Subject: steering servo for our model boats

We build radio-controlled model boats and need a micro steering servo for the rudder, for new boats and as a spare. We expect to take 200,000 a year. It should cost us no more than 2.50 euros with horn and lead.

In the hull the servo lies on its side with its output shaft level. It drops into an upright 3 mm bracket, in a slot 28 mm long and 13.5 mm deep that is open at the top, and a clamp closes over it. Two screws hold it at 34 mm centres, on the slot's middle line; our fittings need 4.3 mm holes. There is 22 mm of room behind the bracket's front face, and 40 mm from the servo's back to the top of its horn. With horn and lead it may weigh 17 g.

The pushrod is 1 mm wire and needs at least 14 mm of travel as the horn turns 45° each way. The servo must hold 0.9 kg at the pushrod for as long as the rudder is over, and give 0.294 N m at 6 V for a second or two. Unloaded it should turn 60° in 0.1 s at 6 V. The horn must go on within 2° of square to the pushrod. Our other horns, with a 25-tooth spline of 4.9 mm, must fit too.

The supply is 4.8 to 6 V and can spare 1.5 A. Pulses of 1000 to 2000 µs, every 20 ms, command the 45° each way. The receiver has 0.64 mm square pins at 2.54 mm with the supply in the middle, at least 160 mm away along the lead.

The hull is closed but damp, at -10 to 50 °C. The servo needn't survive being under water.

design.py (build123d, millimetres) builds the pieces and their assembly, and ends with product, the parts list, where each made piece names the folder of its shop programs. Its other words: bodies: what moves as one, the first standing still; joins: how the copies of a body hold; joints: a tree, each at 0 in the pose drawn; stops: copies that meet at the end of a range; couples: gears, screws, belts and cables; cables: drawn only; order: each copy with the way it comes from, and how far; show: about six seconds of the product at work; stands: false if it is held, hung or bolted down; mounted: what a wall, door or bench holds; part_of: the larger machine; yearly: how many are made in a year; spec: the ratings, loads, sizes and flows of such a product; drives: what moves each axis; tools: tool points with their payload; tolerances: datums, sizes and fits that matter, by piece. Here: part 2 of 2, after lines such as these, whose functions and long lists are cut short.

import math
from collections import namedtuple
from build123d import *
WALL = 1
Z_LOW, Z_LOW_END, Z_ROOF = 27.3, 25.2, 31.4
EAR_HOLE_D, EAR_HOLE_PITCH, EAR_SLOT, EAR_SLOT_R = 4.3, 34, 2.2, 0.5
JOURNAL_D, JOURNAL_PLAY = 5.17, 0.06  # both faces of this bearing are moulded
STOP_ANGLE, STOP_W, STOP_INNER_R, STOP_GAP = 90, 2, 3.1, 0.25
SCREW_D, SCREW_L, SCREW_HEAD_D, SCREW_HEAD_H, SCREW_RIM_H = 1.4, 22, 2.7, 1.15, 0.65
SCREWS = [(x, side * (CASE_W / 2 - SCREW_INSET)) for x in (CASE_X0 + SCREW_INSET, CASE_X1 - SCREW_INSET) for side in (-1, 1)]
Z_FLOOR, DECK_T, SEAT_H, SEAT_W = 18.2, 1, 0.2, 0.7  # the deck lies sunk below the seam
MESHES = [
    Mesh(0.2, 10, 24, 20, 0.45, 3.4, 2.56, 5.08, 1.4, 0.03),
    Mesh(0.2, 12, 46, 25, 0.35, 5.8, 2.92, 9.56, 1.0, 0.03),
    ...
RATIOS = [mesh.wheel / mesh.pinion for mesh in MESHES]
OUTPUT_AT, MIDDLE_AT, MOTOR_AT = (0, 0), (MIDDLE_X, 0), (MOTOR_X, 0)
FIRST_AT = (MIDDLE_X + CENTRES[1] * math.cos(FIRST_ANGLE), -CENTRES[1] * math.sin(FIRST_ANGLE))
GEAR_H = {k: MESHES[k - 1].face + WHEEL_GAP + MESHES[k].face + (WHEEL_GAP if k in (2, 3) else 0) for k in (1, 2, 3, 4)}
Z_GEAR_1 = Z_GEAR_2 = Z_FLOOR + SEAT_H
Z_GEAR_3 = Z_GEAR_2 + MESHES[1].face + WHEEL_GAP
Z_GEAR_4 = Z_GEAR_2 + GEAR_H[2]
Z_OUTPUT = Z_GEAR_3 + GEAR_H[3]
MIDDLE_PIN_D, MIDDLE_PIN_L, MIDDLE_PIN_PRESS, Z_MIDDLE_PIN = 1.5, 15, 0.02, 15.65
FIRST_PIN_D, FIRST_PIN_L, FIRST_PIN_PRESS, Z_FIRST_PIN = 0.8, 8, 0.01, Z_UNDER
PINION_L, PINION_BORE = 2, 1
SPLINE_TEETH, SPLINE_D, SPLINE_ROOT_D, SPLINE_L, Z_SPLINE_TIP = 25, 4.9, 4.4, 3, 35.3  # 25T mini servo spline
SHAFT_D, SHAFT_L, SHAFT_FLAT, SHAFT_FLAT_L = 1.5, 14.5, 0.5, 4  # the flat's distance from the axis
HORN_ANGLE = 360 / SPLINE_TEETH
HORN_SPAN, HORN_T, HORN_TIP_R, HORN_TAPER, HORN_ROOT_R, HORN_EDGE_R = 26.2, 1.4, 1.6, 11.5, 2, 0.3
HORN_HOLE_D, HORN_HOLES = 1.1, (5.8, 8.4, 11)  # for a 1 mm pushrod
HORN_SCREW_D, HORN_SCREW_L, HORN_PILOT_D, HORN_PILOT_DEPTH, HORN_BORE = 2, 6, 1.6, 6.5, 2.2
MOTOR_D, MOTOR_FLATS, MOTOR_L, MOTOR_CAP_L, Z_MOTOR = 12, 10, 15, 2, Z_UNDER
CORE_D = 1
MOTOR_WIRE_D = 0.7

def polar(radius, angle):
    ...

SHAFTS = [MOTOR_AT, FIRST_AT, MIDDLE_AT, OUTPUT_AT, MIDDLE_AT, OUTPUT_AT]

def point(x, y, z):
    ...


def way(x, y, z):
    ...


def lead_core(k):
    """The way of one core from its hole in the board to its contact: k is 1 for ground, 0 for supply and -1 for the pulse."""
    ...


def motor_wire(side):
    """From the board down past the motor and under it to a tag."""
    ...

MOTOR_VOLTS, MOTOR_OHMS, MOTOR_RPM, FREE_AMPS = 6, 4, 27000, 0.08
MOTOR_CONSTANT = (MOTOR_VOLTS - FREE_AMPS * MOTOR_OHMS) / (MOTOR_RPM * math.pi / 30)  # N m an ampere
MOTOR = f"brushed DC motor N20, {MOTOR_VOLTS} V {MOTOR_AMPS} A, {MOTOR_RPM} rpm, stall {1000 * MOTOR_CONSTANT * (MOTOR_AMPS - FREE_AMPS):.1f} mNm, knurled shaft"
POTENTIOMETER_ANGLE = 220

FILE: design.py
POTENTIOMETER = f"rotary potentiometer 5 kOhm, 9 mm, {POTENTIOMETER_ANGLE} degrees, socket for a {SHAFT_D} mm D shaft, snap-in"
SERVO_PLUG = "servo plug JR on 180 mm of 28 AWG ribbon, 3 crimp sockets at 2.54 mm, 3 A"
STALL_TORQUE, LASTING_TORQUE, EFFICIENCY = 0.294, 0.1, 0.7
STALL_AMPS, LASTING_AMPS = (FREE_AMPS + torque / (MOTOR_CONSTANT * math.prod(RATIOS) * EFFICIENCY) for torque in (STALL_TORQUE, LASTING_TORQUE))
DRIVEN_ANGLE = STOP_ANGLE - 5
RUNNING_BAND, COLLAR_BAND, SEAT_BAND, CLOSE_POSITION = [0, 0.03], [-0.015, 0.015], [-0.02, 0.01], 0.04
HORN_SIDE, BASE_SIDE = way(0, 0, 1), way(0, 0, -1)
TRAIN = [("motor", "Pinion-1"), ("first gear", "First gear-1"), ("second gear", "Second gear-1"), ("third gear", "Third gear-1"), ("fourth gear", "Fourth gear-1"), ("output", "Output gear-1")]
TRAIN_Z = [Z_MOTOR, Z_GEAR_1 + GEAR_H[1] / 2, Z_GEAR_2 + GEAR_H[2] / 2, Z_GEAR_3 + GEAR_H[3] / 2, Z_GEAR_4 + GEAR_H[4] / 2, Z_ROOF]
PUSHROD_HOLE = point(*polar(HORN_HOLES[-1], math.radians(90 + HORN_ANGLE)), Z_SPLINE_TIP + HORN_T / 2)

product = {
    "name": "14 micro RC steering servo",
    "yearly": 200000,
    "pieces": {
        "Gear cover": {"folder": "gear_cover", "material": "ABS", "finish": "black plastic"},
        "Middle case": {"folder": "middle_case", "material": "ABS", "finish": "black plastic"},
        "Bottom cover": {"folder": "bottom_cover", "material": "ABS", "finish": "black plastic"},
        "Horn": {"folder": "horn", "material": "PA6", "finish": "white plastic"},
        "Pinion": {"bought": f"brass motor pinion, module {MESHES[0].module}, {MESHES[0].pinion} teeth, bore {PINION_BORE}, {PINION_L} long", "material": "brass C360", "finish": "brass", "grams": 0.05},
        "First gear": {"folder": "first_gear", "material": "acetal (POM)", "finish": "white plastic"},
        "Second gear": {"folder": "second_gear", "material": "acetal (POM)", "finish": "white plastic"},
        "Third gear": {"folder": "third_gear", "material": "PBT-GF30", "finish": "white plastic"},
        "Fourth gear": {"folder": "fourth_gear", "material": "PBT-GF30", "finish": "#e0d3a0 plastic"},
        "Output gear": {"folder": "output_gear", "material": "PBT-GF30", "finish": "white plastic"},
        "Output shaft": {"folder": "output_shaft", "material": "stainless steel 420", "finish": "stainless steel"},
        "Cable grommet": {"folder": "cable_grommet", "material": "silicone", "finish": "black rubber"},
        "Control board": {"folder": "control_board", "material": "FR4", "finish": "green plastic"},
        "Motor stator": {"bought": MOTOR, "material": "steel", "finish": "zinc steel", "grams": 4.2},
        "Motor rotor": {"bought": MOTOR, "material": "steel", "finish": "steel", "grams": 1.8},
        "Potentiometer body": {"bought": POTENTIOMETER, "material": "PA6", "finish": "#6cc060 plastic", "grams": 0.6},
        "Potentiometer rotor": {"bought": POTENTIOMETER, "material": "acetal (POM)", "finish": "black plastic", "grams": 0.1},
        "First pin": {"bought": f"hardened and ground dowel pin h6 {FIRST_PIN_D} x {FIRST_PIN_L}", "material": "stainless steel 420", "finish": "stainless steel", "grams": 0.03},
        "Middle pin": {"bought": f"hardened and ground dowel pin h6 {MIDDLE_PIN_D} x {MIDDLE_PIN_L}", "material": "stainless steel 420", "finish": "stainless steel", "grams": 0.21},
        "Case screw": {"bought": f"TAPPING {SCREW_D}x{SCREW_L}"},
        "Horn screw": {"bought": f"flanged pan head tapping screw {HORN_SCREW_D} x {HORN_SCREW_L}, blunt point, cross recess, nickel plated", "material": "steel", "finish": "nickel", "grams": 0.25,
                       "threads": [{"male": True, "d": HORN_SCREW_D, "pitch": -0.6, "from": [0, 0, 0], "to": [0, 0, -HORN_SCREW_L]}]},
        "Plug housing": {"bought": SERVO_PLUG, "material": "PA6", "finish": "black plastic", "grams": 1.7},  # the mass includes the ribbon
        "Plug contact": {"bought": SERVO_PLUG, "material": "phosphor bronze", "finish": "gold", "grams": 0.08},
    },
    "bodies": {
        "case": ["Middle case-1"],
        "output": ["Output gear-1", "Output shaft-1", "Horn-1", "Horn screw-1", "Potentiometer rotor-1"],
        "fourth gear": ["Fourth gear-1"],
        "third gear": ["Third gear-1"],
        "second gear": ["Second gear-1"],
        "first gear": ["First gear-1"],
        "motor": ["Motor rotor-1", "Pinion-1"],
    },
    "joins": [
        ["Pinion-1", "Motor rotor-1", "press"],
        ["Motor stator-1", "Middle case-1", "glue"],
        ["Potentiometer body-1", "Middle case-1", "snap"],
        ["Control board-1", "Potentiometer body-1", "solder"],
        ["Control board-1", "Middle case-1", "glue"],  # a spot on the partition
        ["First pin-1", "Middle case-1", "press"],
        ["Middle pin-1", "Middle case-1", "press"],
        ["Output shaft-1", "Potentiometer rotor-1", "press"],
        ["Output shaft-1", "Output gear-1", "press"],
    ],
    "joints": [{"name": body, "type": "hinge", "on": "case", "moves": body, "at": point(*at, z), "axis": HORN_SIDE, **({"range": [-STOP_ANGLE, STOP_ANGLE]} if body == "output" else {})}
               for (body, _), at, z in reversed(list(zip(TRAIN, SHAFTS, TRAIN_Z)))],
    "stops": [{"joint": "output", "at": side * STOP_ANGLE, "between": ["Output gear-1", "Gear cover-1"]} for side in (-1, 1)],
    "couples": [{"follows": TRAIN[k][0], "drive": TRAIN[k + 1][0], "ratio": -RATIOS[k], "between": [TRAIN[k][1], TRAIN[k + 1][1]]} for k in reversed(range(len(MESHES)))],
    # 228:1 at 70%: 27,000 rpm is 0.08 s for 60 degrees. The controller holds the motor to 1 A, which is 1.85 mN m and the peak; 0.39 A is lasting.
    "drives": [{"joint": "output", "by": ["Motor stator-1", "Motor rotor-1"], "rated": LASTING_TORQUE, "peak": STALL_TORQUE, "speed": int(6 * MOTOR_RPM / math.prod(RATIOS)), "brake": False}],
    "tools": [{"on": "Horn-1", "at": PUSHROD_HOLE, "payload_kg": 0.9}],
    # Rails: 4.8 to 6 V, 1.5 A at most, from the boat's receiver by the red and brown cores to J1; VDD, one diode (D2) lower, 6 mA.
    # Motor: H-bridge Q1 to Q4 (12 A), each gate on a pin of its own, by the two motor wires from J2.
    # Potentiometer RV1: VDD and an analogue input of controller U1, by its own legs. Pulse: orange core to the comparator of U1.
    # U1 closes the position loop, stays 5 degrees short of the stops, measures the supply, limits the duty to the peak current, and to the lasting one when blocked for 2 s.
    # The first three cables are the cores of one ribbon
    "cables": [
        {"d": CORE_D, "finish": "#8a4a3c plastic", "through": lead_core(1)},
        {"d": CORE_D, "finish": "#f0323c plastic", "through": lead_core(0)},
        {"d": CORE_D, "finish": "#ffa820 plastic", "through": lead_core(-1)},
        {"d": MOTOR_WIRE_D, "finish": "red plastic", "through": motor_wire(1)},
        {"d": MOTOR_WIRE_D, "finish": "black plastic", "through": motor_wire(-1)},
    ],
    "order": [
        {"put": ["Middle case-1"]},
        # The shaft is pressed home in the rotor, whose hub lies on an anvil, and then stands in the deck as the axle of gear 3
        {"group": "sensor", "steps": [{"put": ["Potentiometer body-1", "Potentiometer rotor-1"]}, {"put": ["Output shaft-1"], "from": HORN_SIDE, "travel": 6}]},
        {"put": ["@sensor"], "from": BASE_SIDE, "travel": 25},
        {"group": "motor", "steps": [{"put": ["Motor stator-1", "Motor rotor-1"]}, {"put": ["Pinion-1"], "from": HORN_SIDE, "travel": 5}]},
        {"put": ["@motor"], "from": BASE_SIDE, "travel": 20},
        # The case now stands on a nest that backs the motor and the rotor's hub
        {"put": ["First pin-1", "Middle pin-1"], "from": HORN_SIDE, "travel": 8},
        {"put": ["Second gear-1"], "from": HORN_SIDE, "travel": 14},
        {"put": ["First gear-1"], "from": HORN_SIDE, "travel": 12},
        {"put": ["Third gear-1"], "from": HORN_SIDE, "travel": 12},
        {"put": ["Fourth gear-1"], "from": HORN_SIDE, "travel": 12},
        # The shaft's flat, which is in view, is turned toward the lead's end: that centres the wiper and the stop lug together
        {"put": ["Output gear-1"], "from": HORN_SIDE, "travel": 8},
        {"put": ["Gear cover-1"], "from": HORN_SIDE, "travel": 18},
        # The lead comes with its plug on; it is threaded through the grommet and soldered to the programmed board beforehand
        {"put": ["Control board-1"], "from": BASE_SIDE, "travel": 10},
        {"put": ["Cable grommet-1"], "from": BASE_SIDE, "travel": 5},
        {"put": ["Plug housing-1", "Plug contact-1", "Plug contact-2", "Plug contact-3"], "from": [0, 0, 1], "travel": 10},
        {"put": ["Bottom cover-1"], "from": BASE_SIDE, "travel": 10},
        {"put": [f"Case screw-{k + 1}" for k in range(len(SCREWS))], "from": BASE_SIDE, "travel": 25},
        {"put": ["Horn-1"], "from": HORN_SIDE, "travel": 6},
        {"put": ["Horn screw-1"], "from": HORN_SIDE, "travel": 8},
    ],
    "show": [{"move": {"output": angle}, "seconds": seconds} for angle, seconds in ((45, 0.7), (-45, 1.1), (0, 0.7), (DRIVEN_ANGLE, 1), (-DRIVEN_ANGLE, 1.6), (0, 1))],
    "stands": False,
    "mounted": ["Gear cover-1"],  # by its ears; the boat's clamp also bears on the middle case
    "part_of": "FT012 model boat",
    # Precision moulds, whose core pins are corrected after first shots, hold the centres to 0.02 each way. Running fits on steel may only open.
    "tolerances": {
        "Middle case": {"features": [{"at": [*at, Z_FLOOR - DECK_T / 4], "size": band, "position": CLOSE_POSITION}
                                     for at, band in ((OUTPUT_AT, RUNNING_BAND), (MIDDLE_AT, SEAT_BAND), (FIRST_AT, SEAT_BAND), (MOTOR_AT, SEAT_BAND))]},
        "Gear cover": {"features": [{"at": [*at, z], "size": band, "position": CLOSE_POSITION}
                                    for at, z, band in ((OUTPUT_AT, Z_ROOF, COLLAR_BAND), (MIDDLE_AT, Z_MIDDLE_PIN + MIDDLE_PIN_L - WALL / 2, RUNNING_BAND), (FIRST_AT, Z_FIRST_PIN + FIRST_PIN_L - WALL / 4, RUNNING_BAND))]},
        "Output gear": {"features": [{"at": [JOURNAL_D / 2, 0, Z_ROOF - Z_OUTPUT], "size": [-RUNNING_BAND[1], 0]}]},
        **{name[:-2]: {"features": [{"at": [0, 0, GEAR_H[k] / 2], "size": RUNNING_BAND}]} for k, (_, name) in enumerate(TRAIN) if k in GEAR_H},
    },
    "spec": {"grams": 17, "volts": 6, "celsius": [-10, 50], "mates": [["Gear cover-1", f"holes {EAR_HOLE_PITCH}"]],
             "loads": [{"on": "Horn-1", "newtons": STALL_TORQUE * 1000 / HORN_HOLES[-1], "way": [1, 0, 0], "at": PUSHROD_HOLE}, {"joint": "output", "newton_metres": STALL_TORQUE}]},
}
